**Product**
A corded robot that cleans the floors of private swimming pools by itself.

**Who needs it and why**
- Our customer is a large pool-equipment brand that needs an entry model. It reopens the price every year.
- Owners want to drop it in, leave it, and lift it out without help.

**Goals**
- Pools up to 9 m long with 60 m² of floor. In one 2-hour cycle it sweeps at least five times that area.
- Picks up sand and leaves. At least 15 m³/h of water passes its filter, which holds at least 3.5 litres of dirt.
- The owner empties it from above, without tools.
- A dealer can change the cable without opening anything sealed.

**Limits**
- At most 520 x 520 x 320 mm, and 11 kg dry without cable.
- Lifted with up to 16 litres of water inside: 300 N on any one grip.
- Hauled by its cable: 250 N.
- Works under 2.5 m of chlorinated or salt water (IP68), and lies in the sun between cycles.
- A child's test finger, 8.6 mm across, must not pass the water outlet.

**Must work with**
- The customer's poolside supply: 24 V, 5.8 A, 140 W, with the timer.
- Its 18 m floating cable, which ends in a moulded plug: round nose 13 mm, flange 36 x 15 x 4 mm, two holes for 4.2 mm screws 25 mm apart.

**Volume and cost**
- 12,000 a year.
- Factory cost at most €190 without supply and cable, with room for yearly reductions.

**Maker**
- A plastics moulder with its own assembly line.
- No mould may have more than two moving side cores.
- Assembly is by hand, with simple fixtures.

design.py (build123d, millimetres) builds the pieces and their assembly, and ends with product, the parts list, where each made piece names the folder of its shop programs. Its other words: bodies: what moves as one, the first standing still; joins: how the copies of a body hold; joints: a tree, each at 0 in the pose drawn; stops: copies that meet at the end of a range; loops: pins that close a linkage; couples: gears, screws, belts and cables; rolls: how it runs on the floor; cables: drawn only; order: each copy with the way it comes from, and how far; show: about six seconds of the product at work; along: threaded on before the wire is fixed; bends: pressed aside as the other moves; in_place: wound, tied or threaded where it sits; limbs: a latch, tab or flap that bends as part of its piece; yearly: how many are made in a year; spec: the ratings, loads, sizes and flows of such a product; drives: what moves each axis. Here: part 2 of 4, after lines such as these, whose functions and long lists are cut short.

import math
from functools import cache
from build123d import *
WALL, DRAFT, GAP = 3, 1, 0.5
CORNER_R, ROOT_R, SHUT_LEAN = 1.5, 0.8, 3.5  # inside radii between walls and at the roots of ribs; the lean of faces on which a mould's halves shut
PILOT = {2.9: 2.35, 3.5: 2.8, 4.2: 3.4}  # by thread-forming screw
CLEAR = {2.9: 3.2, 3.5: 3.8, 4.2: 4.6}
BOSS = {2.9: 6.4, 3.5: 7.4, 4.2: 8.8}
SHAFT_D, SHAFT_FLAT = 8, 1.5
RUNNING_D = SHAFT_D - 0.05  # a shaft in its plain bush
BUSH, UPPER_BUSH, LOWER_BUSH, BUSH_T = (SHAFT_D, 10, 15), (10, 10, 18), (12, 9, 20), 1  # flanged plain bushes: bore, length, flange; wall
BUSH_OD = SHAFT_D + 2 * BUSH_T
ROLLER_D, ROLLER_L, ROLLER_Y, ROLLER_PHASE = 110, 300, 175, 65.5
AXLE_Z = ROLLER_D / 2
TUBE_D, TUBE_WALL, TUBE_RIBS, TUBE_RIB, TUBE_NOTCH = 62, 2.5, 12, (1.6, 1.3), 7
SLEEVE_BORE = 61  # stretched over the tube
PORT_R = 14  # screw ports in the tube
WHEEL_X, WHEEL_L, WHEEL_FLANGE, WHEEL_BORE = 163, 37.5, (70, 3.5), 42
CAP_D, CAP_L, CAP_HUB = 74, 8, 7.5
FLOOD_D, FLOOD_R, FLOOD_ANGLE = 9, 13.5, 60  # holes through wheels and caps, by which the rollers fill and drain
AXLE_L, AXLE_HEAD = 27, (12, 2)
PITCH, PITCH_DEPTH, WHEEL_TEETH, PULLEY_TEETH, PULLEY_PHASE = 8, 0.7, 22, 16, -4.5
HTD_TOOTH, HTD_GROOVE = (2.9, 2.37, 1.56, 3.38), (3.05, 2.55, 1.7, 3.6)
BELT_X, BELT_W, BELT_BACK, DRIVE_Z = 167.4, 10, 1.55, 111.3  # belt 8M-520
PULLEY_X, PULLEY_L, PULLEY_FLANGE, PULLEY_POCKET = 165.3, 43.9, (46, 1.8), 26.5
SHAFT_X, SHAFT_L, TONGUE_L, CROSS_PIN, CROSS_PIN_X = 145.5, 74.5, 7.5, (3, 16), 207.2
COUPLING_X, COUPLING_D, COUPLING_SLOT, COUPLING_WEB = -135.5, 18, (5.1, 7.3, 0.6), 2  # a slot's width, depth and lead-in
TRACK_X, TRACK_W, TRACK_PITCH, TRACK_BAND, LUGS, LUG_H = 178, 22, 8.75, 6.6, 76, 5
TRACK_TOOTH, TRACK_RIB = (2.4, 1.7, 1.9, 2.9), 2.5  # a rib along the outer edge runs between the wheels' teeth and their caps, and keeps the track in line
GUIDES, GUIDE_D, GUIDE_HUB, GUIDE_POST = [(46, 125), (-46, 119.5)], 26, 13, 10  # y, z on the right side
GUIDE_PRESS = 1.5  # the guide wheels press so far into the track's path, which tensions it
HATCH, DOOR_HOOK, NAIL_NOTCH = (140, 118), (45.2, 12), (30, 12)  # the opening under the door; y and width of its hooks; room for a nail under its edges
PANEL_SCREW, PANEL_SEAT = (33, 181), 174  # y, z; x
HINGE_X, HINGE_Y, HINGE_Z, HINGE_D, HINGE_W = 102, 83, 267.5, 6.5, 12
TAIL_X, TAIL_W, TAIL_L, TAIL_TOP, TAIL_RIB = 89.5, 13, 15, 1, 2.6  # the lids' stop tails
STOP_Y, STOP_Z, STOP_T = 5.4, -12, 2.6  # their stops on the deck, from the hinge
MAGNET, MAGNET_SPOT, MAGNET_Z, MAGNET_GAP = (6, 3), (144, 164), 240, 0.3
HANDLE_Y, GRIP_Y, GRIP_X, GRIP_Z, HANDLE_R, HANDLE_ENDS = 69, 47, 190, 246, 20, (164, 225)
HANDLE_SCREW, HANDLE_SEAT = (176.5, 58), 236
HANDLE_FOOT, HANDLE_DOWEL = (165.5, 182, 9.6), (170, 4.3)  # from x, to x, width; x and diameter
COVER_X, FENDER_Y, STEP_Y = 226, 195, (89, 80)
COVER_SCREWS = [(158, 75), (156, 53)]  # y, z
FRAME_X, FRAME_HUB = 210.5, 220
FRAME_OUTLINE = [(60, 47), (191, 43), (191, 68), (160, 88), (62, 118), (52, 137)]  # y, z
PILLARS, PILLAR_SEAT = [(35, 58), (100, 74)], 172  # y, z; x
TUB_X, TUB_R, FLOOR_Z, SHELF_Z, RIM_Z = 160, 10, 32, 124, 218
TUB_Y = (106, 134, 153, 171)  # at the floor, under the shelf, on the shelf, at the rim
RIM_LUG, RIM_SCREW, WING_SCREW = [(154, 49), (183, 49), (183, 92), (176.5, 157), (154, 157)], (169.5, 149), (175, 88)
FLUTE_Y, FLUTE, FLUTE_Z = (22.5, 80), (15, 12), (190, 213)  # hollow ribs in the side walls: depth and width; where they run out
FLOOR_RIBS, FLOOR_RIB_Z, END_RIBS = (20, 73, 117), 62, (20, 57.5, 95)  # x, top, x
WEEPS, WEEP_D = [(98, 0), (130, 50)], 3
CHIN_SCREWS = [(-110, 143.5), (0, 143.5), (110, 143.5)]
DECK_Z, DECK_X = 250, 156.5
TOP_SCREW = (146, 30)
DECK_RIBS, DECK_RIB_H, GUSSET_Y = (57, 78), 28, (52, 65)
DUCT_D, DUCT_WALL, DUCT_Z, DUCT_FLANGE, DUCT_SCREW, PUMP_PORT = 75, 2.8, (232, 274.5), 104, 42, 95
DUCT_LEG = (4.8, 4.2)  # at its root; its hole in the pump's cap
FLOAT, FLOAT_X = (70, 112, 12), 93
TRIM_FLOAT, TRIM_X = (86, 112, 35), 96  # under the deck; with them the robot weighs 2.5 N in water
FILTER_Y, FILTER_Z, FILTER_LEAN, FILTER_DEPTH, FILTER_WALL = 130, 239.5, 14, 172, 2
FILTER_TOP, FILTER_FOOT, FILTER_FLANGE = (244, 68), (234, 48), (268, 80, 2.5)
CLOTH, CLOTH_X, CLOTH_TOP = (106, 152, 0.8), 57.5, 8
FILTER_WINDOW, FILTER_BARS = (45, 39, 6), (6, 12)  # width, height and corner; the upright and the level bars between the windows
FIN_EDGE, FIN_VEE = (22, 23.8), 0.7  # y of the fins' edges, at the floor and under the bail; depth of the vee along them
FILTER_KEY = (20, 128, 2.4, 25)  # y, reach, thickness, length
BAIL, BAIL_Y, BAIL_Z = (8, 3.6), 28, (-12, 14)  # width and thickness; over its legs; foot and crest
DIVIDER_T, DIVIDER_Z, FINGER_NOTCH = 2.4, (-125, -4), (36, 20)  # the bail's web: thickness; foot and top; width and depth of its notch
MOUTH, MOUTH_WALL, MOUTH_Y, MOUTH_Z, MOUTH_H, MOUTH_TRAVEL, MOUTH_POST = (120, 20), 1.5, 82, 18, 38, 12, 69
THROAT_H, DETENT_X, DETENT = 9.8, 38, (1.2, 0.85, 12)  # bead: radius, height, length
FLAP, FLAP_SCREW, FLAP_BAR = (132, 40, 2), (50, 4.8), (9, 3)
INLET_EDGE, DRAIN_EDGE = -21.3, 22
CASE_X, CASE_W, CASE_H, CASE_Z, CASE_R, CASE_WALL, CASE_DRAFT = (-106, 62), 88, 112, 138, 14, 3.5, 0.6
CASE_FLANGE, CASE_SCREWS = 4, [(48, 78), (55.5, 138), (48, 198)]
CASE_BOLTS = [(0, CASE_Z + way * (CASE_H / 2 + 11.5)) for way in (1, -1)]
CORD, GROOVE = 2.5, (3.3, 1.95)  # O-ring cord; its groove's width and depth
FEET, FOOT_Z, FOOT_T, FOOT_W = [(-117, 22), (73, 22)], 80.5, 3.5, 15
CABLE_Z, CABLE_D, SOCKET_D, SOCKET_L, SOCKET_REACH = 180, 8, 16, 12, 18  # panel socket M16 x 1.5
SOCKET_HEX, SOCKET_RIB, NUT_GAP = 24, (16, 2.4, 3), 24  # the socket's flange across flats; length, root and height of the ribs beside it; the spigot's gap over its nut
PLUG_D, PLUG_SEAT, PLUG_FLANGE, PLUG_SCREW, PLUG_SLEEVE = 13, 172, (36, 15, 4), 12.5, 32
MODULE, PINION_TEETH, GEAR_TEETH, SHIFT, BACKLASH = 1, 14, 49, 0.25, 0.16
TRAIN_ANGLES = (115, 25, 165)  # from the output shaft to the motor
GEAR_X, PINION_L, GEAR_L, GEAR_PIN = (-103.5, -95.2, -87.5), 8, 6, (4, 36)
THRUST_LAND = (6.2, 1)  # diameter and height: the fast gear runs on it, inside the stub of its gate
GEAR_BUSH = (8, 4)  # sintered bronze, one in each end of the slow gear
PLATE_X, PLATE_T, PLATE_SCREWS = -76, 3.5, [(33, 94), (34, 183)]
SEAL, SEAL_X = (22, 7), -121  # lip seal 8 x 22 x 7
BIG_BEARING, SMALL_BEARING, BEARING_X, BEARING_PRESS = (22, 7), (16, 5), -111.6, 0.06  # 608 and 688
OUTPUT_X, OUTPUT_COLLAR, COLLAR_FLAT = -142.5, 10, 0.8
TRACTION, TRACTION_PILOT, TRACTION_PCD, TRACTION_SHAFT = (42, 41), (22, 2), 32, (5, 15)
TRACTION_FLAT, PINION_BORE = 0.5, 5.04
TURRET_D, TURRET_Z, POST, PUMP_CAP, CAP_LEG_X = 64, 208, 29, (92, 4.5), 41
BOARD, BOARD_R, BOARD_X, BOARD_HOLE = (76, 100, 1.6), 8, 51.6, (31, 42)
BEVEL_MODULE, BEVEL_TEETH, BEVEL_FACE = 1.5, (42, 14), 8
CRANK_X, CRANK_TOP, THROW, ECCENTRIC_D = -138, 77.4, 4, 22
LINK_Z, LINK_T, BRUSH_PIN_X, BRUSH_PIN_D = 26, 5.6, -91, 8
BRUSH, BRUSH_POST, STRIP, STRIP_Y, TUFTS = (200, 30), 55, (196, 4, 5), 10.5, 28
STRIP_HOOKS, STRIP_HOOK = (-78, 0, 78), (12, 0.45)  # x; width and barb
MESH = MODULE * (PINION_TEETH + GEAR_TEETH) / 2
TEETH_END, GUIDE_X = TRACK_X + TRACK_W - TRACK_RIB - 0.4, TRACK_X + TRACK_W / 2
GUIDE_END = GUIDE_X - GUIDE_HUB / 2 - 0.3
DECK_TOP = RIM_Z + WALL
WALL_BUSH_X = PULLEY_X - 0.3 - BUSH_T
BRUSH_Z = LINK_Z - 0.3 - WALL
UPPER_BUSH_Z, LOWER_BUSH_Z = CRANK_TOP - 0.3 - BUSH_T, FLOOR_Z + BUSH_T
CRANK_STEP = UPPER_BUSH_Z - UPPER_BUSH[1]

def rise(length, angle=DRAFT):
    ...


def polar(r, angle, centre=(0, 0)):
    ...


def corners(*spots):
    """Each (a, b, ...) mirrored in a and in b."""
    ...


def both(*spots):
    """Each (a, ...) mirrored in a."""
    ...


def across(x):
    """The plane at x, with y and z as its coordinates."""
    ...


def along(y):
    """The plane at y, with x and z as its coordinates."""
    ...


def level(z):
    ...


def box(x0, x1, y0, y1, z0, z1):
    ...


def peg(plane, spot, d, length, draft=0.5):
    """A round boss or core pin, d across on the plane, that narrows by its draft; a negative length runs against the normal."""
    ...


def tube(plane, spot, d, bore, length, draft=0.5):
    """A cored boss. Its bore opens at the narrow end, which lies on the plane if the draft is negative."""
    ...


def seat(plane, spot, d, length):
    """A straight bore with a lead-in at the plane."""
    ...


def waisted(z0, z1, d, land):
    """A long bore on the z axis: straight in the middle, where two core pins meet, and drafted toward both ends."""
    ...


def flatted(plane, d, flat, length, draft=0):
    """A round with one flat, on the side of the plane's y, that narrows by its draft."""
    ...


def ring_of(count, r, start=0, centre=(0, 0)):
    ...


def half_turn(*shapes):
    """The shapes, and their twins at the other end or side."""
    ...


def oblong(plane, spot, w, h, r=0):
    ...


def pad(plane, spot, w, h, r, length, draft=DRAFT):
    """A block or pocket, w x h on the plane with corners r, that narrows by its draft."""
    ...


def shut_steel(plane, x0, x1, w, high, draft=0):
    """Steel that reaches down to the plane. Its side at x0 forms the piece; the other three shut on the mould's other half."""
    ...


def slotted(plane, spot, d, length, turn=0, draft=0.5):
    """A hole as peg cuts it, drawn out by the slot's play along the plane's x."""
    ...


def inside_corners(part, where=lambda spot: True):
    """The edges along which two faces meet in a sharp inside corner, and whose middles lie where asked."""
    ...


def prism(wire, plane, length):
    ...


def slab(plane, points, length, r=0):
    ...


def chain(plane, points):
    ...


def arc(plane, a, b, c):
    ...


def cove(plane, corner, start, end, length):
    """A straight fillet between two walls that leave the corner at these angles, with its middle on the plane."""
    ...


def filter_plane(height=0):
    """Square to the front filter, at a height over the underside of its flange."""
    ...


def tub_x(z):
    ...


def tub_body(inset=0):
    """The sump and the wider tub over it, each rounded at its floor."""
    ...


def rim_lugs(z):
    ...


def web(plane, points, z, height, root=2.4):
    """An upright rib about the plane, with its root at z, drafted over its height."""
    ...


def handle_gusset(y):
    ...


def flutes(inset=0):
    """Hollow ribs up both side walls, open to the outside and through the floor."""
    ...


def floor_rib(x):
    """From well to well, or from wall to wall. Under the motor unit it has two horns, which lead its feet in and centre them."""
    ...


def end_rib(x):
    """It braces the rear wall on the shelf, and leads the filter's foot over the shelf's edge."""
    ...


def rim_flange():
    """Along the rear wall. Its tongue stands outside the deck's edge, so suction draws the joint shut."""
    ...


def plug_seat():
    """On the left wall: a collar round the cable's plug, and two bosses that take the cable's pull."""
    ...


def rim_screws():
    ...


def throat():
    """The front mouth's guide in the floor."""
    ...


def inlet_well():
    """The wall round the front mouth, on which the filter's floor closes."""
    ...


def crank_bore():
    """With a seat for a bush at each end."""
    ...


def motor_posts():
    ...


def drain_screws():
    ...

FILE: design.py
def make_chassis():
    floor, under, wall = level(FLOOR_Z + WALL), level(FLOOR_Z), lambda z: tub_x(z) - 1
    with BuildPart() as tub:
        add(tub_body())
        add([*rim_lugs(RIM_Z - WALL), *half_turn(*rim_flange(), *[handle_gusset(j * y) for y in GUSSET_Y for j in (1, -1)])])
        add(tub_body(WALL) - flutes(), mode=Mode.SUBTRACT)
        add(flutes(WALL), mode=Mode.SUBTRACT)
        fillet(inside_corners(tub.part, lambda spot: spot.Z < RIM_Z - 1 and abs(spot.Z - SHELF_Z) > 6 or abs(spot.Y) < FLUTE_Y[1] + FLUTE[1]), ROOT_R)
        sump = math.degrees(math.atan2(FLOOR_Z - SHELF_Z, TUB_Y[0] - TUB_Y[1]))
        add(half_turn(cove(across(0), (TUB_Y[1], SHELF_Z), sump, 0, 2 * (tub_x(SHELF_Z) - TUB_R - 1))))
        # the wells and the ribs, rounded at their roots
        add(half_turn(inlet_well()))
        add([*[floor_rib(i * x) for x in FLOOR_RIBS for i in (1, -1)], *half_turn(*[end_rib(i * x) for x in END_RIBS for i in (1, -1)])])
        in_well = lambda spot: abs(spot.X) < MOUTH_POST + 9.5 and abs(abs(spot.Y) - MOUTH_Y) < MOUTH[1] / 2 + 5
        fillet(inside_corners(tub.part, lambda spot: abs(spot.X) < FLOOR_RIBS[-1] + WALL and (spot.Z < FLOOR_RIB_Z and not in_well(spot) or SHELF_Z + 1 < spot.Z < RIM_Z - WALL)), ROOT_R)
        # right and left walls: bosses for the side frames and panels, and the pulley shaft's bush
        side = [tube(across(wall(z)), (y, z), BOSS[4.2] + 0.3, PILOT[4.2], PILLAR_SEAT - wall(z)) for y, z in both(*PILLARS)]
        side += [tube(across(wall(z)), (y, z), BOSS[4.2] + 0.3, PILOT[4.2], PANEL_SEAT - wall(z)) for y, z in [PANEL_SCREW]]
        side += [peg(across(wall(DRIVE_Z)), (0, DRIVE_Z), BUSH_OD + 7, WALL_BUSH_X - wall(DRIVE_Z))]
        add([*half_turn(*side), *plug_seat()])
        add([*half_turn(seat(across(WALL_BUSH_X), (0, DRIVE_Z), BUSH_OD, -12)), peg(across(5 - TUB_X), (0, CABLE_Z), PLUG_D + 0.4, -20, -0.55)], mode=Mode.SUBTRACT)
        # floor and shelves
        add([peg(floor, spot, BOSS[4.2] + 1.2, FOOT_Z - FLOOR_Z - WALL) for spot in motor_posts()])
        add([peg(floor, spot, BOSS[2.9], 8.5) for spot in drain_screws()])
        add([peg(level(SHELF_Z + WALL), (x, j * y), BOSS[4.2], 13) for x, y in CHIN_SCREWS for j in (1, -1)])
        add(peg(floor, (CRANK_X, 0), LOWER_BUSH[2] - 0.6, UPPER_BUSH_Z - FLOOR_Z - WALL, 0.6))
        for x in (-BRUSH_POST, BRUSH_POST):
            add([peg(under, (x, 0), BOSS[3.5] + 0.2, BRUSH_Z - 0.3 - FLOOR_Z), pad(under, (x, 0), 2.4, BRUSH[1] - 4, 0, LINK_Z - FLOOR_Z), peg(floor, (x, 0), BOSS[3.5], 3)])
        holes = [peg(level(FOOT_Z), spot, PILOT[4.2], -15) for spot in motor_posts()] + [peg(under, spot, 5.2, FOOT_Z - FLOOR_Z - 17.5) for spot in motor_posts()]
        holes += [peg(under, spot, PILOT[2.9], 9.5) for spot in drain_screws()] + [peg(under, spot, WEEP_D, WALL, 0) for spot in both(*WEEPS)]
        holes += [peg(level(SHELF_Z), (x, j * y), PILOT[4.2], 14) for x, y in CHIN_SCREWS for j in (1, -1)]
        holes += [peg(level(BRUSH_Z - 0.3), (x, 0), PILOT[3.5], 13.5) for x in (-BRUSH_POST, BRUSH_POST)]
        holes += [peg(level(RIM_Z + 1), spot, CLEAR[4.2], -5, 0) for spot in rim_screws()]
        holes += [pad(level(FLOOR_Z - 1), (k * 40, j * (DRAIN_EDGE + 24)), 36, 18, 3, 5, 0) for k in (-1, 0, 1) for j in (1, -1)]
        add([*holes, *crank_bore(), *half_turn(throat())], mode=Mode.SUBTRACT)
    return tub.part


@cache
def hood(inset=0):
    """The deck as a solid: flat in the middle, square to the filters at both ends."""
    with BuildPart() as body:
        add(pad(level(RIM_Z), (0, 0), 2 * (DECK_X - inset), 2 * (TUB_Y[3] - inset), TUB_R - inset, DECK_Z - RIM_Z - inset))
        add(half_turn(pad(filter_plane(-inset), (0, 0), 400, 200, 0, 50, 0)), mode=Mode.SUBTRACT)
    return body.part


def handle_seat(y):
    """The screw's boss and a rib under the handle's heel, on a web that bears on the hood where a rib backs it."""
    (heel, _, w), x = HANDLE_FOOT, HANDLE_SCREW[0]
    foot, high = level(DECK_TOP), HANDLE_SEAT - DECK_TOP
    return [peg(foot, (x, y), BOSS[4.2] + 1.6, high), pad(foot, (heel + 1, y), 2.4, w, 0, high, 0.55), pad(foot, ((DECK_X + x) / 2 - 1, y), x - DECK_X, WALL, 0, high, 0.55)]


def make_deck():
    top, underside, screws, hinges = level(DECK_Z), level(DECK_Z - WALL), corners(TOP_SCREW, (DUCT_SCREW, DUCT_SCREW)), corners((HINGE_X, HINGE_Y - 1))
    key = filter_plane().from_local_coords((0, FILTER_KEY[0]))
    with BuildPart() as deck:
        add(hood())
        add([pad(level(RIM_Z), (0, 0), 2 * TUB_X, 2 * TUB_Y[3], TUB_R, WALL, 0), *rim_lugs(RIM_Z)])
        add(hood(WALL), mode=Mode.SUBTRACT)
        fillet(inside_corners(deck.part, lambda spot: spot.Z > DECK_TOP + 1), CORNER_R)
        add([pad(underside, (0, j * y), 2 * DECK_X - WALL, 2.4, 0, -DECK_RIB_H, 0.55) for y in DECK_RIBS for j in (1, -1)])  # against the pump's suction
        add([pad(underside, (x, 0), 2, 2 * DECK_RIBS[0], 0, -14, 0.55) for x in (i * TRIM_X + j * (TRIM_FLOAT[0] / 2 + 0.7) for i in (1, -1) for j in (1, -1))])  # with the ribs, they grip the trim floats
        add([pad(top, (x, 0), FLOAT[0] + 4, FLOAT[1] + 4, 8, 7) - pad(top, (x, 0), FLOAT[0] - 0.6, FLOAT[1] - 0.6, 6, 7, -DRAFT) for x in (-FLOAT_X, FLOAT_X)])
        add([peg(underside, spot, BOSS[3.5], -9) for spot in corners((DUCT_SCREW, DUCT_SCREW))])
        fillet(inside_corners(deck.part, lambda spot: spot.Z > DECK_TOP + 1), ROOT_R)
        add(half_turn(cove(along(0), (DECK_X - rise(WALL), DECK_TOP), 0, 90 + DRAFT, 2 * (TUB_Y[3] - TUB_R - 1))))
        add(half_turn(*handle_seat(HANDLE_SCREW[1]), *handle_seat(-HANDLE_SCREW[1])))
        fillet(inside_corners(deck.part, lambda spot: abs(spot.X) > DECK_X - 1 and abs(spot.Y) < HANDLE_Y), ROOT_R)
        add([peg(level(DECK_TOP), spot, HANDLE_DOWEL[1] + 0.1, HANDLE_SEAT + 3 - DECK_TOP) for spot in corners((HANDLE_DOWEL[0], HANDLE_SCREW[1]))])  # dowels for the handles
        add([pad(level(RIM_Z), (i * (TUB_X - WALL - 1.6), 0), 2.6, 2 * FILTER_Y, 0, -4, 3) for i in (1, -1)])  # lips that locate it, and back the side walls
        add([peg(level(DECK_TOP), spot, BOSS[4.2] + 3.8, WALL) - peg(level(DECK_TOP), spot, BOSS[4.2] + 0.3, WALL, -8) for spot in corners(RIM_SCREW, WING_SCREW)])  # cups for the upper shells' bosses
        add([peg(underside, spot, BOSS[3.5], -9) for spot in corners(TOP_SCREW)])
        add([tube(level(225), spot, MAGNET[0] + 4.2, MAGNET[0] - 1.5, MAGNET_Z - 225) - hood(WALL / 2) for spot in corners(MAGNET_SPOT)])
        add([pad(top, spot, HINGE_W - 1.2, 13.4, 0, HINGE_Z + 1.6 - DECK_Z, 0.55) for spot in hinges])
        add([web(across(x), [(y * f, z) for f, z in ((0.71, DECK_Z), (0.94, DECK_Z), (0.94, DECK_Z + 15))], DECK_Z, 15) for x, y in hinges])
        foot, high = level(DECK_Z - WALL / 2), HINGE_Z + STOP_Z - DECK_Z + WALL / 2  # the lids' stops: a wall from each post to a cheek
        stop_y, cheek_x = HINGE_Y + STOP_Y + STOP_T / 2 - 0.04, TAIL_X - TAIL_W / 2 - STOP_T / 2 - 0.8
        add([pad(foot, spot, TAIL_W + 2 * STOP_T + 1.6, STOP_T, 0, high, 0.55) for spot in corners((TAIL_X, stop_y))])
        add([pad(foot, spot, STOP_T, 14, 0, high, 0.55) for spot in corners((cheek_x, stop_y - 7))])
        cuts = [peg(top, (0, 0), PUMP_PORT, -WALL, 0), *[pad(underside.offset(-1), spot, 5.6, 6.6, 0, 15.5) for spot in corners((HINGE_X, HINGE_Y - 0.2))]]
        cuts += [peg(top, (0, j * sum(DECK_RIBS) / 2), 3, -WALL, 0) for j in (1, -1)]  # air vents
        cuts += [pad(level(222), (0, j * FILTER_Y), FILTER_TOP[0] + 2, FILTER_TOP[1] + 1.5, 5, 40, 0) for j in (1, -1)]
        cuts += half_turn(pad(level(222), (0, key.Y + 0.4), 2 * FILTER_KEY[1] + 2, FILTER_KEY[2] + 3.4, 1, 40, 0))  # notches for the filters' keys
        cuts += [peg(level(RIM_Z), spot, CLEAR[4.2], 20, -0.6) for spot in rim_screws()]
        cuts += [peg(top, spot, PILOT[3.5], -11) for spot in screws]
        cuts += [seat(level(MAGNET_Z), spot, MAGNET[0] + 0.1, -MAGNET[1]) for spot in corners(MAGNET_SPOT)]
        add(cuts, mode=Mode.SUBTRACT)
        with BuildSketch(across(-HINGE_X - 10)):  # cradles for the lids' pins
            with Locations(*both((HINGE_Y, HINGE_Z + 3))):
                SlotCenterToCenter(6, HINGE_D + 0.3, rotation=90)
        extrude(amount=2 * HINGE_X + 20, mode=Mode.SUBTRACT)
    return deck.part


def make_duct():
    """Two legs in the pump's cap centre it on the propeller, and its screw holes are wide. With it off, the pump lifts out through the deck and is unplugged."""
    seat_face, outside, (y, w) = level(DECK_Z), DUCT_D + 2 * DUCT_WALL, DOOR_HOOK
    with BuildPart() as duct:
        with BuildSketch(seat_face):
            RectangleRounded(DUCT_FLANGE, DUCT_FLANGE, 8)
            with Locations(*corners((DUCT_SCREW, DUCT_SCREW))):
                Circle(CLEAR[4.2] / 2, mode=Mode.SUBTRACT)
        extrude(amount=WALL)
        add([peg(seat_face, (0, 0), outside, z - DECK_Z, 0.55) for z in DUCT_Z])
        fillet(inside_corners(duct.part), CORNER_R)
        add([peg(seat_face, (0, 0), DUCT_D, z - DECK_Z, -0.55) for z in DUCT_Z], mode=Mode.SUBTRACT)
        add(half_turn(pad(seat_face.offset(-WALL), (0, y - 2), w + 1.8, 4.2, 0, 3 * WALL, 0)), mode=Mode.SUBTRACT)  # windows for the door's hooks
        tip, leg = TURRET_Z + 2, (CAP_LEG_X, 0)
        add(half_turn(peg(seat_face, leg, DUCT_LEG[0], tip - DECK_Z, 0.55), peg(level(tip), leg, DUCT_LEG[0] - 2 * rise(tip - DECK_Z, 0.55), -1.5, 30),
                      pad(seat_face, (CAP_LEG_X + 2.5, 0), 6, 2.4, 0, TURRET_Z + PUMP_CAP[1] + 1 - DECK_Z, 0.55)))
    return duct.part


def make_float():
    with BuildPart() as block:
        with BuildSketch():
            RectangleRounded(*FLOAT[:2], 6)
        extrude(amount=FLOAT[2])
    return block.part


def make_trim_float():
    with BuildPart() as block:
        with BuildSketch():
            Rectangle(*TRIM_FLOAT[:2])
        extrude(amount=TRIM_FLOAT[2])
    return block.part


def basket_body(inset=0):
    rows = ((-FILTER_DEPTH + inset, FILTER_FOOT), (0, FILTER_TOP))
    return Solid.make_loft([oblong(level(z), (0, 0), w - 2 * inset, h - 2 * inset, 5 - inset) for z, (w, h) in rows], ruled=True)


def basket_mouth(inset=FILTER_WALL):
    return pad(level(0), (0, 0), FILTER_TOP[0] - 2 * inset, FILTER_TOP[1] - 2 * inset, 5 - inset, FILTER_FLANGE[2], -3)


def cloth_plane():
    """The inner face of the basket's long wall on +y, with z into the basket and y up the wall."""
    top, foot = Vector(0, FILTER_TOP[1] / 2 - FILTER_WALL, 0), Vector(0, FILTER_FOOT[1] / 2 - FILTER_WALL, FILTER_WALL - FILTER_DEPTH)
    up = (top - foot).normalized()
    return Plane(top - up * (CLOTH_TOP + CLOTH[1] / 2), x_dir=(1, 0, 0), z_dir=Vector(1, 0, 0).cross(up))


def fin_grooves(grow=0):
    """They core out the fins from the outside."""
    return half_turn(pad(along(FILTER_TOP[1] / 2), (0, -76), 2.4 + 2 * grow, 122 + 2 * grow, 0, 8.4 + grow))


def fin_edge(z):
    foot, top = FILTER_WALL - FILTER_DEPTH, BAIL_Z[0]
    return FIN_EDGE[0] + (FIN_EDGE[1] - FIN_EDGE[0]) * (z - foot) / (top - foot), z


def fin_vees():
    """The web's pointed edges, and the vees in the fins that locate them."""
    with BuildPart() as vee:
        for y, z in (fin_edge(DIVIDER_Z[0]), fin_edge(BAIL_Z[0])):
            with BuildSketch(level(z)):
                Polygon((-DIVIDER_T / 2, y), (0, y - FIN_VEE), (DIVIDER_T / 2, y), (0, y + FIN_VEE), align=None)
        loft(ruled=True)
    return half_turn(vee.part)


def make_filter_basket():
    """Its inlet is off centre, so a key at each end lets it into the deck one way round only."""
    floor, screws, (key_y, reach, t, length) = level(-FILTER_DEPTH), both((FLAP_SCREW[0], INLET_EDGE + FLAP_SCREW[1])), FILTER_KEY
    with BuildPart() as basket:
        add([basket_body(), pad(level(0), (0, 0), *FILTER_FLANGE[:2], 8, FILTER_FLANGE[2], 0), pad(level(0), (0, key_y), 2 * reach, t, 0, -length)])
        add([basket_body(FILTER_WALL), basket_mouth()], mode=Mode.SUBTRACT)
        # a fin up each long wall stiffens it and carries the bail
        wall, foot, top = FILTER_TOP[1] / 2 - 1, FILTER_WALL - FILTER_DEPTH, BAIL_Z[0]
        fin = [fin_edge(foot), (wall - 10, foot), (wall - 0.7, top), fin_edge(top)]
        add(half_turn(slab(across(-5), fin, 10) & pad(level(foot), (0, wall), 7.6, 40, 0, top - foot, 0.52)))
        add(fin_grooves() + fin_vees(), mode=Mode.SUBTRACT)
        add([peg(floor, spot, BOSS[2.9], -8.5) for spot in screws])
        add([peg(level(FILTER_WALL - FILTER_DEPTH), spot, PILOT[2.9], -9, 0.6) for spot in screws], mode=Mode.SUBTRACT)
        add(pad(floor.offset(-1), (0, INLET_EDGE + 26), *MOUTH, 3, 4, 0), mode=Mode.SUBTRACT)
        with BuildSketch(along(50)):  # windows in both long walls
            with Locations(*both((CLOTH_X, -CLOTH_TOP - CLOTH[1] / 2))):
                with GridLocations(FILTER_WINDOW[0] + FILTER_BARS[0], FILTER_WINDOW[1] + FILTER_BARS[1], 2, 3):
                    RectangleRounded(*FILTER_WINDOW)
        extrude(amount=100, mode=Mode.SUBTRACT)
    return basket.part


def make_filter_bail():
    """An arch across the basket's mouth, to hook a finger under. Its web ties both long walls together when the cloth is blocked, and ends over the flap's swing."""
    (w, t), (foot, crest), (low, top), (notch, deep) = BAIL, BAIL_Z, DIVIDER_Z, FINGER_NOTCH
    side = [fin_edge(low), fin_edge(foot), (BAIL_Y - t / 2, foot), (BAIL_Y - t / 2, top)]
    with BuildPart() as bail:
        add([pad(across(0), (0, foot), 2 * BAIL_Y, 2 * (crest - foot), 18, i * w / 2) for i in (1, -1)])
        add([pad(across(0), (0, foot), 2 * (BAIL_Y - t), 2 * (crest - foot - t), 18 - t, i * w / 2, -DRAFT) for i in (1, -1)], mode=Mode.SUBTRACT)
        split(bisect_by=level(foot))
        with BuildSketch(across(0)):
            Polygon(*side, *[(-y, z) for y, z in side[::-1]], align=None)
            with Locations((0, top)):
                RectangleRounded(notch, 2 * deep, 12, mode=Mode.SUBTRACT)
        extrude(amount=DIVIDER_T / 2, both=True)
        add(fin_vees())
    return bail.part


def make_filter_cloth():
    with BuildPart() as cloth:
        with BuildSketch():
            RectangleRounded(*CLOTH[:2], 3)
        extrude(amount=CLOTH[2])
    return cloth.part


def make_flap():
    """Its fixed edge lies on the x axis."""
    with BuildPart() as flap:
        with BuildSketch():
            with Locations((0, FLAP[1] / 2)):
                RectangleRounded(*FLAP[:2], 3)
            with Locations(*both(FLAP_SCREW)):
                Circle(CLEAR[2.9] / 2, mode=Mode.SUBTRACT)
        extrude(amount=FLAP[2])
    return flap.part


def make_flap_bar():
    with BuildPart() as bar:
        with BuildSketch():
            RectangleRounded(FLAP[0] - 4, FLAP_BAR[0], 3)
        extrude(amount=FLAP_BAR[1], taper=2)
        add([peg(level(0), (x, 0), CLEAR[2.9], FLAP_BAR[1], 0) for x in (-FLAP_SCREW[0], FLAP_SCREW[0])], mode=Mode.SUBTRACT)
    return bar.part


def mouth_body(inset=0):
    return pad(level(MOUTH_H), (0, 0), *(size + 2 * (MOUTH_WALL - inset) for size in MOUTH), 4 - inset, -MOUTH_H, 0.5)


DETENT_Z = FLOOR_Z + THROAT_H + 1.1 - MOUTH_Z


def make_mouth():
    """A thin sleeve: its long walls bow in to let the beads, near their stiff ends, pass the guide."""
    r, high, length = DETENT
    ear = MOUTH_H - (FLOOR_Z + THROAT_H + MOUTH_TRAVEL - MOUTH_Z)
    with BuildPart() as mouth:
        add(mouth_body())
        with BuildSketch(level(MOUTH_H - ear)):
            SlotCenterToCenter(2 * MOUTH_POST, 13)
            with Locations(*both((MOUTH_POST, 0))):
                Circle(BOSS[3.5] / 2 + 0.25, mode=Mode.SUBTRACT)
        extrude(amount=ear)
        add([peg(across(x - length / 2), (y, DETENT_Z), 2 * r, length, 0) for x, y in corners((DETENT_X, MOUTH[1] / 2 + MOUTH_WALL + high - r))])
        add(mouth_body(MOUTH_WALL), mode=Mode.SUBTRACT)
    return mouth.part


def make_side_frame():
    inner, outer = across(FRAME_X), across(FRAME_X + WALL)
    hubs = [*both((ROLLER_Y, AXLE_Z)), (0, DRIVE_Z)]
    pillars, shoulder = both(*PILLARS), GUIDE_END + GUIDE_HUB + 0.6
    with BuildPart() as frame:
        add(slab(inner, FRAME_OUTLINE + [(-y, z) for y, z in FRAME_OUTLINE[::-1]], WALL, 8))
        add([peg(outer, spot, BUSH_OD + 7, FRAME_HUB - FRAME_X - WALL) for spot in hubs])
        add([peg(outer, spot, BOSS[3.5], COVER_X - FRAME_X - 2 * WALL) for spot in both(*COVER_SCREWS)])
        add([pad(outer, spot, w, h, 0, 7) for spot, w, h in [((0, 49.5), 280.2, 2.2), ((0, 88), 280.2, 2.2), *[((y, 69), 2.2, 39) for y in (-139, -68, 0, 68, 139)]]])
        add([peg(inner, spot, 16, PILLAR_SEAT - 2 - FRAME_X) for spot in pillars])
        add([peg(inner, spot, GUIDE_POST + 3.4, shoulder - FRAME_X) for spot in GUIDES])
        fillet(inside_corners(frame.part), ROOT_R)
        add([peg(across(shoulder), spot, GUIDE_POST + 0.2, GUIDE_END - shoulder) for spot in GUIDES])
        cuts = [seat(inner, spot, BUSH_OD, 15) for spot in hubs] + [peg(across(COVER_X - WALL), spot, PILOT[3.5], -11) for spot in both(*COVER_SCREWS)]
        for spot in pillars:
            hole = slotted if abs(spot[0]) > PILLARS[0][0] else peg  # the inner pair locates the frame, and the outer pair keeps it level
            cuts += [peg(outer, spot, 10.6, PILLAR_SEAT - FRAME_X), hole(across(PILLAR_SEAT), spot, BOSS[4.2] + 0.5, -2, draft=0), hole(across(PILLAR_SEAT), spot, CLEAR[4.2], 4, draft=0)]
        for spot in GUIDES:
            cuts += [peg(outer, spot, 6.4, -15.5), peg(across(GUIDE_END), spot, PILOT[3.5], 13.5)]
        add(cuts, mode=Mode.SUBTRACT)
    return frame.part


# ---------------------------------------------------------------- rollers, wheels and tracks; local z is the axis

def make_sleeve():
    with BuildPart() as sleeve:
        with BuildSketch():
            Circle(ROLLER_D / 2)
            Circle(SLEEVE_BORE / 2, mode=Mode.SUBTRACT)
        extrude(amount=ROLLER_L / 2, both=True)
    return sleeve.part


def tube_section():
    bore = TUBE_D / 2 - TUBE_WALL
    with BuildSketch() as section:
        Circle(TUBE_D / 2)
        with PolarLocations(TUBE_D / 2, TUBE_RIBS, 180 / TUBE_RIBS):
            Rectangle(2 * TUBE_RIB[1], TUBE_RIB[0])
        Circle(bore, mode=Mode.SUBTRACT)
        Rectangle(2 * bore + 1, 2)
        with Locations(*both((PORT_R, 0))):
            Circle(BOSS[4.2] / 2)
            Circle(PILOT[4.2] / 2, mode=Mode.SUBTRACT)
    return section.sketch


def make_roller_tube():
    with BuildPart() as roller:
        extrude(tube_section(), amount=WHEEL_X, both=True)
        with BuildSketch(along(TUBE_D), along(-8)):  # notches that drain and vent the halves on both sides of the web
            with Locations((0, WHEEL_X), (0, -WHEEL_X)):
                RectangleRounded(TUBE_NOTCH, 2 * TUBE_NOTCH, 2)
        extrude(amount=TUBE_D - 8, mode=Mode.SUBTRACT)
    return roller.part


def pitch_r(teeth, pitch=PITCH):
    return teeth * pitch / (2 * math.pi)


def toothed(teeth, z0, z1):
    """The rim of an HTD 8M pulley, with a groove on the x axis and half a degree of draft."""
    (mouth, waist, shoulder, deep), step, rows = HTD_GROOVE, 360 / teeth, []
    for z in (z0, z1):
        less, plane, edges = rise(z - z0, 0.55), level(z), []
        r = pitch_r(teeth) - PITCH_DEPTH - less
        wide, narrow = (math.degrees(math.asin((w + less) / (r - depth))) for w, depth in ((mouth, 0), (waist, shoulder)))
        for a in (k * step for k in range(teeth)):
            groove = [polar(r - depth, a + turn) for depth, turn in ((0, -wide), (shoulder, -narrow), (deep, 0), (shoulder, narrow), (0, wide))]
            edges += [*chain(plane, groove[:2]), arc(plane, *groove[1:4]), *chain(plane, groove[3:]), arc(plane, groove[4], polar(r, a + step / 2), polar(r, a + step - wide))]
        rows.append(Wire(edges))
    return Solid.make_loft(rows, ruled=True)


def flood_holes(length):
    return [peg(level(0), spot, FLOOD_D, length, 0) for spot in corners(polar(FLOOD_R, FLOOD_ANGLE))]


def make_wheel():
    d, t = WHEEL_FLANGE
    spigot, ports = TUBE_D - 2 * TUBE_WALL - 0.4, both((PORT_R, 0))
    with BuildPart() as wheel:
        with BuildSketch():
            Circle(d / 2)
        extrude(amount=t)
        fillet(wheel.edges().filter_by(GeomType.CIRCLE), 1.2)
        add([toothed(WHEEL_TEETH, t, TEETH_END - WHEEL_X), peg(level(t), (0, 0), WHEEL_BORE + 5, WHEEL_L - t, 0.55)])
        add(peg(level(WHEEL_L), (0, 0), WHEEL_BORE, t - WHEEL_L, 0.55), mode=Mode.SUBTRACT)
        add([peg(level(t), spot, BOSS[4.2] + 0.8, WHEEL_L - t, 0.55) for spot in ports])
        tabs = peg(level(0), (0, 0), spigot, -9, DRAFT) - peg(level(0), (0, 0), spigot - 5, -9, -DRAFT)
        add(tabs - [pad(level(0), (0, 0), w, h, 0, -9, -2) for w, h in ((80, 2.4), (TUBE_NOTCH + 1, 80))])
        add([peg(level(0), spot, CLEAR[4.2], WHEEL_L, -0.55) for spot in ports] + flood_holes(t), mode=Mode.SUBTRACT)
    return wheel.part


def make_wheel_cap():
    r, pilot, hub, bore = CAP_D / 2, WHEEL_BORE / 2 - 0.2, 7.2, RUNNING_D / 2 - 0.04
    with BuildPart() as cap:
        with BuildSketch(Plane.XZ) as section:
            Polygon((bore, 0.6 - CAP_HUB), (bore + 0.35, -CAP_HUB), (hub - 0.1, -CAP_HUB), (hub, 0), (pilot - 2, 0), (pilot - 1.9, -3), (pilot - 0.2, -3), (pilot, 0), (r, 0), (r - 0.3, CAP_L),
                    (r - 3.6, CAP_L), (r - 3.8, WALL), (hub, WALL), (hub - 0.1, CAP_L), (bore + 0.2, CAP_L), (bore, CAP_L - 2), align=None)
            fillet([v for v in section.vertices() if v.X > r - 1 and v.Y > 1], 2.6)
        revolve(axis=Axis.Z)
        add([peg(level(0), spot, CLEAR[4.2], WALL, 0) for spot in both((PORT_R, 0))] + flood_holes(WALL), mode=Mode.SUBTRACT)
    return cap.part


def axle_profile():
    r, (head, t) = RUNNING_D / 2, AXLE_HEAD
    return [(0, -t), (head / 2, -t), (head / 2, 0), (r, 0), (r, AXLE_L - 0.6), (r - 0.6, AXLE_L), (0, AXLE_L)]


def make_stub_axle():
    """Knurled under its head, where it is pressed into the wheel cap."""
    with BuildPart() as axle:
        with BuildSketch(Plane.XZ):
            Polygon(*axle_profile(), align=None)
        revolve(axis=Axis.Z)
    return axle.part

def make_pulley():
    """The belt runs next to its flange; beyond that the rim steps down for the track."""
    d, t = PULLEY_FLANGE
    step, rim, pin = (x - PULLEY_X for x in (TRACK_X - 0.3, TEETH_END, CROSS_PIN_X))
    stepped = 2 * pitch_r(PULLEY_TEETH, TRACK_PITCH) - TRACK_BAND - 0.05
    with BuildPart() as pulley:
        add([peg(level(0), (0, 0), d, t, 0), toothed(PULLEY_TEETH, t, rim).rotate(Axis.Z, -PULLEY_PHASE)])
        add([peg(level(rim), (0, 0), PULLEY_POCKET, WALL - rim, 0.6), peg(level(step), (0, 0), d, PULLEY_L, 0) - peg(level(step), (0, 0), stepped, PULLEY_L, 0.55)], mode=Mode.SUBTRACT)
        add(peg(level(WALL), (0, 0), CROSS_PIN[1] + 0.4, PULLEY_L - WALL, 0.6))
        add([pad(level(WALL), (0, 0), w, h, 0, rim - 2 * WALL, 0.5) for w, h in ((PULLEY_POCKET + 1.5, 2.2), (2.2, PULLEY_POCKET + 1.5))])
        add(waisted(0, PULLEY_L, SHAFT_D + 0.15, 3), mode=Mode.SUBTRACT)
        with BuildSketch(across(-10)):  # slot for the cross pin
            with Locations((0, pin + 3)):
                SlotCenterToCenter(6, CROSS_PIN[0] + 0.05, rotation=90)
        extrude(amount=20, mode=Mode.SUBTRACT)
    return pulley.part


def make_pulley_shaft():
    """The tongue on its inner end lies in the coupling."""
    with BuildPart() as shaft:
        with BuildSketch():
            Circle(RUNNING_D / 2)
        extrude(amount=SHAFT_L)
        chamfer(shaft.edges().filter_by(GeomType.CIRCLE), 0.5)
        add(half_turn(box(SHAFT_D / 2 - SHAFT_FLAT, 5, -5, 5, 0, TONGUE_L)), mode=Mode.SUBTRACT)
        add(peg(across(-5), (0, CROSS_PIN_X - SHAFT_X), CROSS_PIN[0], 10, 0), mode=Mode.SUBTRACT)
    return shaft.part


def make_coupling():
    """An Oldham disc: its crossed slots slide on the tongues of the output and pulley shafts, which may lie 0.5 out of line."""
    w, deep, lead = COUPLING_SLOT
    half, length = [(w / 2, deep), (w / 2, lead), (w / 2 + lead, 0)], 2 * deep + COUPLING_WEB
    slot = slab(across(-COUPLING_D), half + [(-y, z) for y, z in half[::-1]], 2 * COUPLING_D)
    with BuildPart() as coupling:
        with BuildSketch():
            Circle(COUPLING_D / 2)
        extrude(amount=length)
        add([slot, Pos(0, 0, length) * Rot(180, 0, 90) * slot], mode=Mode.SUBTRACT)
    return coupling.part


def make_guide_wheel():
    """Its hub is short, so washer and screw lie inside the rim, clear of the belt. The rim's chamfer leads it onto the track."""
    r, bore, half, hub = GUIDE_D / 2, GUIDE_POST / 2 + 0.25, TRACK_W / 2, GUIDE_HUB / 2
    lean = rise(half, 0.8)
    side = [(r - lean, half - 3), (r - 1.6, half), (r - 2.7, half), (r - 2.7 - lean, 1.2), (bore + 2.2 + lean, 1.2), (bore + 2.2, hub), (bore + 0.3, hub), (bore + 0.05, hub - 0.6), (bore, hub - 4)]
    with BuildPart() as wheel:
        with BuildSketch(Plane.XZ):
            Polygon((r, 0), *side, *[(x, -z) for x, z in side[::-1]], align=None)
        revolve(axis=Axis.Z)
    return wheel.part


class Loop:
    """The pitch line of a belt, clockwise round wheels (centre, radius), of which the rear roller's is the last. One on the belt's back has a negative radius."""

    def __init__(self, pitch, *wheels):
        pairs = list(zip(wheels, wheels[1:] + wheels[:1]))
        normals = [math.degrees(math.atan2(b[1] - a[1], b[0] - a[0]) + math.asin((r2 - r1) / math.dist(a, b))) + 90 for (a, r1), (b, r2) in pairs]
        self.parts, self.length = [], 0
        for k, ((centre, r), (following, r2)) in enumerate(pairs):
            start, end = normals[k - 1], normals[k]
            bend = math.radians((start - end) % 360 if r > 0 else (end - start) % 360) * abs(r)
            self.parts.append((self.length, bend, centre, r, start))
            self.length += bend + math.dist(polar(r, end, centre), polar(r2, end, following))
        count, groove = round(self.length / pitch), self.parts[-1][0] + math.radians(start - ROLLER_PHASE) * r
        self.pitch = self.length / count
        self.teeth = [groove + k * self.pitch for k in range(count)]

    def point(self, s, h):
        """s along the pitch line and h outside it."""
        s %= self.length
        first, bend, centre, r, start = [part for part in self.parts if part[0] <= s][-1]
        normal = start - math.degrees(min(s - first, bend) / r)
        return polar(max(s - first - bend, 0), normal - 90, polar(r + h, normal, centre))

    def run(self, a, b, h):
        p, m, q = (Vector(*self.point(s, h)) for s in (a, (a + b) / 2, b))
        return Edge.make_line(p, q) if ((p + q) / 2 - m).length < 0.01 else Edge.make_three_point_arc(p, m, q)

    def smooth(self, h):
        """The whole loop, h outside the pitch line."""
        marks = [s for first, bend, *_ in self.parts for s in (first, first + bend)] + [self.length]
        return Wire([self.run(a, b, h) for a, b in zip(marks, marks[1:])])

    def inside(self, land, tooth):
        """Evenly spaced teeth, on a land that lies so far inside the pitch line."""
        (foot, waist, shoulder, deep), edges = tooth, []
        for s in self.teeth:
            spots = [self.point(s + u, -land - depth) for u, depth in ((-foot, 0), (-waist, shoulder), (0, deep), (waist, shoulder), (foot, 0))]
            edges += [Edge.make_line(*spots[:2]), Edge.make_three_point_arc(*spots[1:4]), Edge.make_line(*spots[3:]), self.run(s + foot, s + self.pitch - foot, -land)]
        return Wire(edges)


def track_loop():
    """The left track; the right one is its twin, turned end for end."""
    wheel, pulley = (pitch_r(teeth, TRACK_PITCH) for teeth in (WHEEL_TEETH, PULLEY_TEETH))
    front, rear = (((-y, z), GUIDE_PRESS - GUIDE_D / 2 - LUG_H - TRACK_BAND / 2) for y, z in GUIDES)
    return Loop(TRACK_PITCH, ((-ROLLER_Y, AXLE_Z), wheel), front, ((0, DRIVE_Z), pulley), rear, ((ROLLER_Y, AXLE_Z), wheel))


def lugged(loop):
    """The track's outside."""
    back, top, step, edges = TRACK_BAND / 2, TRACK_BAND / 2 + LUG_H, loop.length / LUGS, []
    for s in (k * step for k in range(LUGS)):
        foot, crest = [loop.point(s + u, back) for u in (-2.3, 2.3)], [loop.point(s + u, top - 1.1) for u in (-1.3, 1.3)]
        edges += [Edge.make_line(foot[0], crest[0]), Edge.make_three_point_arc(crest[0], loop.point(s, top), crest[1]), Edge.make_line(crest[1], foot[1]), loop.run(s + 2.3, s + step - 2.3, back)]
    return Wire(edges)


def make_track():
    """Hard rubber, 85 Shore A, without a cord, so that it stretches over the wheels' caps. x and y are the robot's y and z."""
    loop, land = track_loop(), TRACK_BAND / 2
    with BuildPart() as track:
        extrude(Face(lugged(loop), [loop.inside(land, TRACK_TOOTH)]), amount=TRACK_W, dir=(0, 0, 1))
        extrude(Face(loop.smooth(0), [loop.smooth(-land - TRACK_TOOTH[3] - 0.3)]), amount=TRACK_RIB, dir=(0, 0, 1))
    return track.part


def make_belt():
    loop = Loop(PITCH, ((0, DRIVE_Z), pitch_r(PULLEY_TEETH)), ((ROLLER_Y, AXLE_Z), pitch_r(WHEEL_TEETH)))
    with BuildPart() as belt:
        extrude(Face(loop.smooth(BELT_BACK), [loop.inside(PITCH_DEPTH - 0.05, HTD_TOOTH)]), amount=BELT_W, dir=(0, 0, 1))
    return belt.part


# ---------------------------------------------------------------- gears

def flank(teeth, module, shift, backlash):
    """One flank of an involute tooth from root to tip, as (radius, half the tooth's angle)."""
    r, pressure = teeth * module / 2, math.radians(20)
    base, root, tip = r * math.cos(pressure), r - module * (1.25 - shift), r + module * (1 + shift)
    involute = lambda a: math.tan(a) - a
    half = (module * (math.pi / 2 + 2 * shift * math.tan(pressure)) - backlash / 2) / (2 * r) + involute(pressure)
    start = max(base, root)
    radii = [root] * (root < base - 0.1) + [start + (tip - start) * f for f in (0, 0.4, 1)]
    return [(x, math.degrees(half - involute(math.acos(min(base / x, 1))))) for x in radii]


def gear_outline(plane, teeth, side):
    edges, step = [], 360 / teeth
    for a in (k * step for k in range(teeth)):
        up, down = [polar(r, a - half) for r, half in side], [polar(r, a + half) for r, half in side[::-1]]
        edges += [*chain(plane, up[:-2]), arc(plane, *up[-3:]), *chain(plane, [up[-1], down[0]]), arc(plane, *down[:3]), *chain(plane, down[2:] + [polar(side[0][0], a + step - side[0][1])])]
    return Wire(edges)


def spur(teeth, z, length):
    shift = SHIFT if teeth == PINION_TEETH else -SHIFT
    return prism(gear_outline(level(z), teeth, flank(teeth, MODULE, shift, BACKLASH)), Plane.XY, length)


def bevel(teeth, mate, shift, near, far):
    """A straight bevel gear's teeth as a cone: the apex is the origin, and it is cut off near and far below it."""
    pitch = math.atan2(teeth, mate)
    length = BEVEL_MODULE * math.hypot(teeth, mate) / 2
    back = BEVEL_MODULE * teeth / 2 / math.cos(pitch)
    side = []
    for r, half in flank(teeth / math.cos(pitch), BEVEL_MODULE, shift, 0.3):
        side.append((math.tan(pitch + math.atan2(r - back, length)), half / math.cos(pitch)))
    return Solid.make_loft([gear_outline(level(-z), teeth, [(z * slope, half) for slope, half in side]) for z in (near, far)], ruled=True)


def train():
    """Centres (y, z) and tooth phases of the output gear, the two compound gears and the motor's pinion."""
    spots, phases = [(0, DRIVE_Z)], [0]
    for angle in TRAIN_ANGLES:
        spots.append(polar(MESH, angle, spots[-1]))
        phases.append(angle + 180 + 180 / PINION_TEETH - (phases[-1] - angle) * GEAR_TEETH / PINION_TEETH)
    return spots, phases


AXES, PHASES = train()


def gear_recess(z, depth, hub):
    return peg(level(z), (0, 0), MODULE * (GEAR_TEETH - 8), depth, 3) - peg(level(z), (0, 0), hub, depth, -3)


def make_fast_gear():
    with BuildPart() as gear:
        add([spur(PINION_TEETH, 0, PINION_L), spur(GEAR_TEETH, PINION_L, GEAR_L)])
        add(gear_recess(PINION_L + GEAR_L, 2.5 - GEAR_L, GEAR_PIN[0] + 5), mode=Mode.SUBTRACT)
        add(peg(level(0), (0, 0), GEAR_PIN[0] + 0.15, PINION_L + GEAR_L, 0), mode=Mode.SUBTRACT)
    return gear.part


def slow_gear_holes(z, length, bore=GEAR_BUSH[0]):
    return [peg(level(z), (0, 0), bore, length, 0), *[peg(level(z), spot, 9, length, 0) for spot in ring_of(6, 15)]]


def make_slow_gear():
    with BuildPart() as gear:
        add([spur(PINION_TEETH, 0, PINION_L), spur(GEAR_TEETH, PINION_L, GEAR_L)])
        add(slow_gear_holes(0, PINION_L + GEAR_L), mode=Mode.SUBTRACT)
    return gear.part


OUTPUT_FACE, OUTPUT_HUB = PINION_L - 0.5, (13.2, 1)


def output_gear_holes(z, length):
    return [flatted(level(z), OUTPUT_COLLAR + 0.06, COLLAR_FLAT, length), *[peg(level(z), spot, 10, length, 0) for spot in ring_of(6, 14.5)]]


def make_output_gear():
    hub, high = OUTPUT_HUB
    with BuildPart() as gear:
        add([spur(GEAR_TEETH, 0, OUTPUT_FACE), peg(level(0), (0, 0), hub, -high, 0)])
        add(output_gear_holes(-high, OUTPUT_FACE + high), mode=Mode.SUBTRACT)
    return gear.part


def make_motor_pinion():
    with BuildPart() as pinion:
        add(spur(PINION_TEETH, 0, PINION_L))
        add(flatted(level(0), PINION_BORE, TRACTION_FLAT, PINION_L), mode=Mode.SUBTRACT)
    return pinion.part


BEVEL_BACK, BEVEL_WAIST, BEVEL_HUB = 14.5, 9, (15.5, 11.5)  # behind the apex: its back, and the narrowest of its bore; diameter and length


def make_bevel_wheel():
    """It drives the brush alone, and sits on the output shaft's flat between the shoulder and the coupling."""
    r = BEVEL_MODULE * BEVEL_TEETH[0] / 2
    toe, hub = r - BEVEL_FACE * 0.95, BEVEL_HUB[0] / 2
    with BuildPart() as wheel:
        add(bevel(*BEVEL_TEETH, -0.3, 5, BEVEL_BACK).rotate(Axis.Z, 90))
        add(peg(level(-BEVEL_BACK), (0, 0), 2 * r + 0.6, 12, DRAFT), mode=Mode.INTERSECT)
        with BuildSketch(Plane.XZ):
            Polygon((0, 0), (0, WALL - BEVEL_BACK), (toe - 0.3, WALL - BEVEL_BACK), (toe + 0.3, 0), align=None)
        revolve(axis=Axis.Z, mode=Mode.SUBTRACT)
        add(peg(level(WALL - BEVEL_BACK), (0, 0), 2 * hub, BEVEL_HUB[1] - WALL, 0.7))
        add([flatted(level(-BEVEL_WAIST), SHAFT_D + 0.06, SHAFT_FLAT, length, -0.55) for length in (20, -20)], mode=Mode.SUBTRACT)
    return wheel.part


CRANK_END, CRANK_END_D, CRANK_FLAT, PINION_HUB = 7.8, 9, 0.8, (15, 1.4)  # the flatted end that carries the pinion, and the hub under its teeth


def make_bevel_pinion():
    hub, high = PINION_HUB
    heel = DRIVE_Z - CRANK_TOP - high
    with BuildPart() as pinion:
        add(bevel(*BEVEL_TEETH[::-1], 0.3, heel - BEVEL_FACE - 1, heel).rotate(Axis.Z, 180 / BEVEL_TEETH[1]))
        add(peg(level(-heel), (0, 0), hub, -high, 0))
        add([flatted(level(-heel - high), CRANK_END_D + 0.08, CRANK_FLAT, CRANK_END, 0.8), peg(level(-heel), (0, 0), CLEAR[2.9], 12, 0)], mode=Mode.SUBTRACT)
    return pinion.part


# ---------------------------------------------------------------- oscillating brush

def make_crank():
    foot, shoulder = LINK_Z - 0.3, FLOOR_Z - 0.3
    with BuildPart() as crank:
        add([peg(level(foot), (0, THROW), ECCENTRIC_D + 7, -2, 0), peg(level(foot), (0, THROW), ECCENTRIC_D, shoulder - foot)])
        add([peg(level(shoulder), (0, 0), LOWER_BUSH[0] - 0.06, LOWER_BUSH[1] + 0.5, 0.55), peg(level(shoulder), (0, 0), LOWER_BUSH[0] - 0.4, CRANK_STEP - shoulder, 0.6)])
        add([peg(level(CRANK_STEP), (0, 0), UPPER_BUSH[0] - 0.05, CRANK_TOP - CRANK_STEP, 0.55), flatted(level(CRANK_TOP), CRANK_END_D, CRANK_FLAT, CRANK_END - 0.05, 0.8)])
        add(peg(level(foot - 2), (0, THROW), ECCENTRIC_D - 5, 5.2, 2), mode=Mode.SUBTRACT)
        add([peg(level(foot), (0, 0), 5.4, CRANK_TOP - foot - 3.5), peg(level(CRANK_TOP + CRANK_END), (0, 0), PILOT[2.9], -9)], mode=Mode.SUBTRACT)
    return crank.part


LINK_L = math.hypot(BRUSH_PIN_X - CRANK_X, THROW)


def make_link():
    with BuildPart() as link:
        with BuildSketch():
            Circle(ECCENTRIC_D / 2 + 3.2)
            with Locations((LINK_L, 0)):
                Circle(BRUSH_PIN_D / 2 + 3.2)
            with Locations((LINK_L / 2, 0)):
                Rectangle(LINK_L, 8)
        extrude(amount=WALL)
        add([peg(level(WALL), spot, d + 6.4, LINK_T - WALL, 0) for spot, d in (((0, 0), ECCENTRIC_D), ((LINK_L, 0), BRUSH_PIN_D))])
        add([peg(level(0), spot, d + 0.4, LINK_T, 0) for spot, d in (((0, 0), ECCENTRIC_D), ((LINK_L, 0), BRUSH_PIN_D))], mode=Mode.SUBTRACT)
    return link.part


def hook_windows():
    """Through them the mould reaches the barbs that keep the front strip in its channel."""
    deep = STRIP[2] + 0.05
    return [shut_steel(Plane((x, -STRIP_Y - STRIP[1] / 2, -deep), x_dir=(0, 1, 0), z_dir=(0, 0, 1)), -0.15, 1.35, STRIP_HOOK[0] - 2 * rise(deep, SHUT_LEAN), deep + WALL, DRAFT) for x in STRIP_HOOKS]


def make_brush_bar():
    (w, barb), wall, deep = STRIP_HOOK, -STRIP_Y - STRIP[1] / 2, STRIP[2]
    side = [(wall + barb, 0), (wall + barb, -deep - 0.6), (wall - 0.4, -deep - 2), (wall - 1.5, -deep - 2), (wall - 1.65, 0)]
    with BuildPart() as bar:
        with BuildSketch():
            RectangleRounded(*BRUSH, 3)
        extrude(amount=WALL)
        add([pad(level(0), (0, y), STRIP[0] + 3, STRIP[1] + 3.8, 1.5, -deep) for y in (-STRIP_Y, STRIP_Y)])
        add([pad(level(0), (x, 0), 1.8, 2 * STRIP_Y - STRIP[1] - 2, 0, 1 - deep) for x in (i * BRUSH_POST + j * 15 for i in (1, -1) for j in (1, -1))])  # ribs between the channels
        add([pad(level(0), (0, y), STRIP[0], STRIP[1], 0, -deep, -0.5) for y in (-STRIP_Y, STRIP_Y)], mode=Mode.SUBTRACT)
        add(half_turn(*[pad(level(0), (x, wall), w + 3, 4.2, 0, -deep, -DRAFT) for x in STRIP_HOOKS]), mode=Mode.SUBTRACT)
        add(half_turn(*[slab(across(x - w), side, 2 * w) & pad(level(0), (x, wall), w, 10, 0, -deep - 2, SHUT_LEAN) for x in STRIP_HOOKS]))
        add(peg(level(WALL), (BRUSH_PIN_X, 0), BRUSH_PIN_D, LINK_T + 0.3))
        add([peg(level(0), (BRUSH_PIN_X, 0), BRUSH_PIN_D - 4.4, LINK_T + 1), *half_turn(*hook_windows())], mode=Mode.SUBTRACT)
        with BuildSketch():
            with Locations(*both((BRUSH_POST, 0))):
                SlotCenterToCenter(2 * THROW + 1, BOSS[3.5] + 0.6)
        extrude(amount=WALL, mode=Mode.SUBTRACT)
    return bar.part


# ---------------------------------------------------------------- sealed motor unit, a workshop's exchange part

def case_section(x, grow, length, draft=CASE_DRAFT):
    return pad(across(x), (0, CASE_Z), CASE_W + 2 * grow, CASE_H + 2 * grow, CASE_R + grow, length, draft)


def case_body(grow=0):
    return case_section(CASE_X[0], grow, CASE_X[1] - CASE_X[0] + grow)


def case_lugs():
    return both(*CASE_SCREWS) + CASE_BOLTS


def case_flange(x):
    return case_section(x, 9.5, CASE_FLANGE, 0).fuse(*[peg(across(x), spot, 11.5, CASE_FLANGE, 0) for spot in case_lugs()])


def feet(k, root):
    """Two tabs with open slots, from the wall at root out past their screws."""
    x, y = FEET[k]
    way, tabs = math.copysign(1, x), []
    for j in (1, -1):
        tab = pad(across(root), (j * y, FOOT_Z + FOOT_T / 2), FOOT_W, FOOT_T + 2 * rise(x - root, 0.55) - 0.02, 0, x + way * 5.5 - root, 0.55)
        slot = peg(level(FOOT_Z - 1), (x, j * y), CLEAR[4.2], FOOT_T + 2, 0) + pad(across(x), (j * y, FOOT_Z + FOOT_T / 2), CLEAR[4.2], FOOT_T + 2, 0, way * 7, -3)
        tabs.append(tab - slot)
    return tabs


def board_screws():
    return [(y, CASE_Z + z) for y, z in corners(BOARD_HOLE)]


def turret_bore():
    return peg(level(TURRET_Z), (0, 0), TURRET_D + 0.1, -20, 0.5) + peg(level(TURRET_Z), (0, 0), TURRET_D + 1.5, -2, 25)


def make_motor_case():
    roof = CASE_Z + CASE_H / 2
    with BuildPart() as case:
        add([case_body(CASE_WALL), case_flange(CASE_X[0]), peg(level(roof - 2), (0, 0), TURRET_D + 7, TURRET_Z - roof + 2)])
        add(case_body(), mode=Mode.SUBTRACT)
        fillet(inside_corners(case.part), CORNER_R)
        add([*feet(1, CASE_X[1] + 1), *[peg(across(CASE_X[0] + CASE_FLANGE), spot, BOSS[4.2], 10) for spot in both(*CASE_SCREWS)]])
        add([peg(level(roof), spot, BOSS[3.5] + 0.4, TURRET_Z - roof) for spot in corners((POST, POST))])
        add(turret_bore(), mode=Mode.SUBTRACT)
        add([tube(across(CASE_X[1]), spot, BOSS[2.9], PILOT[2.9], BOARD_X - CASE_X[1]) for spot in board_screws()])
        add([peg(across(CASE_X[0]), spot, PILOT[4.2], 15) for spot in both(*CASE_SCREWS)] + [peg(across(CASE_X[0]), spot, 4.5, CASE_FLANGE, 0) for spot in CASE_BOLTS], mode=Mode.SUBTRACT)
        add([peg(level(TURRET_Z), spot, PILOT[3.5], -11) for spot in corners((POST, POST))], mode=Mode.SUBTRACT)
    return case.part


GROOVE_OUT = 4.2  # from the case's inner face to the middle of the cover's O-ring


def make_gear_cover():
    """Two ribs hold the socket by its flats, so that its key meets the plug's; a gap in the spigot lets a box spanner turn its nut."""
    x0, x1 = CASE_X[0] - CASE_FLANGE, CASE_X[0]
    inner, outer, (length, root, high) = across(x1), across(x0), SOCKET_RIB
    with BuildPart() as cover:
        add([case_flange(x0), *feet(0, x0 + 1)])
        add(case_section(x1, -0.2, 3, 3) - [case_section(x1, -2.2, 3, -3), pad(inner, (0, CASE_Z + CASE_H / 2), NUT_GAP, 10, 0, 3, -3)])
        add([pad(outer, (0, CABLE_Z + j * (SOCKET_HEX + 0.2 + root) / 2), length, root, 0, -high, 3) for j in (1, -1)])
        add(case_section(x1, GROOVE_OUT + GROOVE[0] / 2, -GROOVE[1], 0) - case_section(x1, GROOVE_OUT - GROOVE[0] / 2, -GROOVE[1], 0), mode=Mode.SUBTRACT)
        add([peg(outer, AXES[0], SEAL[0] + 7, SEAL_X - x0), peg(inner, AXES[0], SEAL[0] + 7, BEARING_X + BIG_BEARING[1] - x1)])
        add([peg(inner, spot, 9, x - 0.3 - less - x1) for spot, x, less in zip(AXES[1:3], GEAR_X, (0, THRUST_LAND[1]))] + [peg(outer, spot, 9, -2.5, 3) for spot in AXES[1:3]])
        add(peg(across(GEAR_X[1] - 0.3), AXES[2], THRUST_LAND[0], -THRUST_LAND[1], -5))
        add([tube(inner, spot, BOSS[4.2], PILOT[4.2], PLATE_X - x1, 0.6) for spot in both(*PLATE_SCREWS)])
        fillet([edge for edge in inside_corners(cover.part) if edge.is_closed and edge.length > math.pi * BOSS[4.2] - 1], ROOT_R)  # the bosses' roots
        cuts = [seat(across(SEAL_X), AXES[0], SEAL[0], SEAL[1] + 0.3), seat(across(BEARING_X + BIG_BEARING[1]), AXES[0], BIG_BEARING[0] - BEARING_PRESS, -BIG_BEARING[1]), peg(across(SEAL_X), AXES[0], 18, 15, 0)]
        cuts += [seat(across(x - 0.3), spot, GEAR_PIN[0] - 0.04, x0 - x + 0.3) for spot, x in zip(AXES[1:3], GEAR_X)]
        cuts += [peg(outer, spot, CLEAR[4.2], CASE_FLANGE, 0) for spot in case_lugs()] + [peg(outer, (0, CABLE_Z), SOCKET_D + 0.2, CASE_FLANGE, 0)]
        add(cuts, mode=Mode.SUBTRACT)
    return cover.part


PIN_END = CASE_X[0] - CASE_FLANGE + GEAR_PIN[1]  # the plate's blind holes shut the pins in


def traction_screws():
    return ring_of(4, TRACTION_PCD / 2, 45, AXES[3])


def make_gear_plate():
    face = across(PLATE_X)
    with BuildPart() as plate:
        add(case_section(PLATE_X, -2.5, PLATE_T, 2))
        add([peg(face, spot, 9, x + PINION_L + GEAR_L + 0.3 - PLATE_X) for spot, x in zip(AXES[1:3], GEAR_X)] + [peg(face, AXES[0], SMALL_BEARING[0] + 6, -SMALL_BEARING[1])])
        cuts = [seat(face.offset(-SMALL_BEARING[1]), AXES[0], SMALL_BEARING[0] - BEARING_PRESS, SMALL_BEARING[1]), peg(face, AXES[0], 13.5, PLATE_T, 0), seat(face.offset(PLATE_T), AXES[3], TRACTION_PILOT[0] + 0.15, -PLATE_T)]
        cuts += [seat(across(x + PINION_L + GEAR_L + 0.3), spot, GEAR_PIN[0] + 0.1, PIN_END - x - PINION_L - GEAR_L) for spot, x in zip(AXES[1:3], GEAR_X)]
        cuts += [peg(face, spot, CLEAR[4.2], PLATE_T, 0) for spot in both(*PLATE_SCREWS)] + [peg(face, spot, 3.3, PLATE_T, 0) for spot in traction_screws()]
        add([*cuts, pad(face, (14, CABLE_Z + 10), 22, 20, 5, PLATE_T, 0)], mode=Mode.SUBTRACT)  # with a notch for the supply lead
    return plate.part
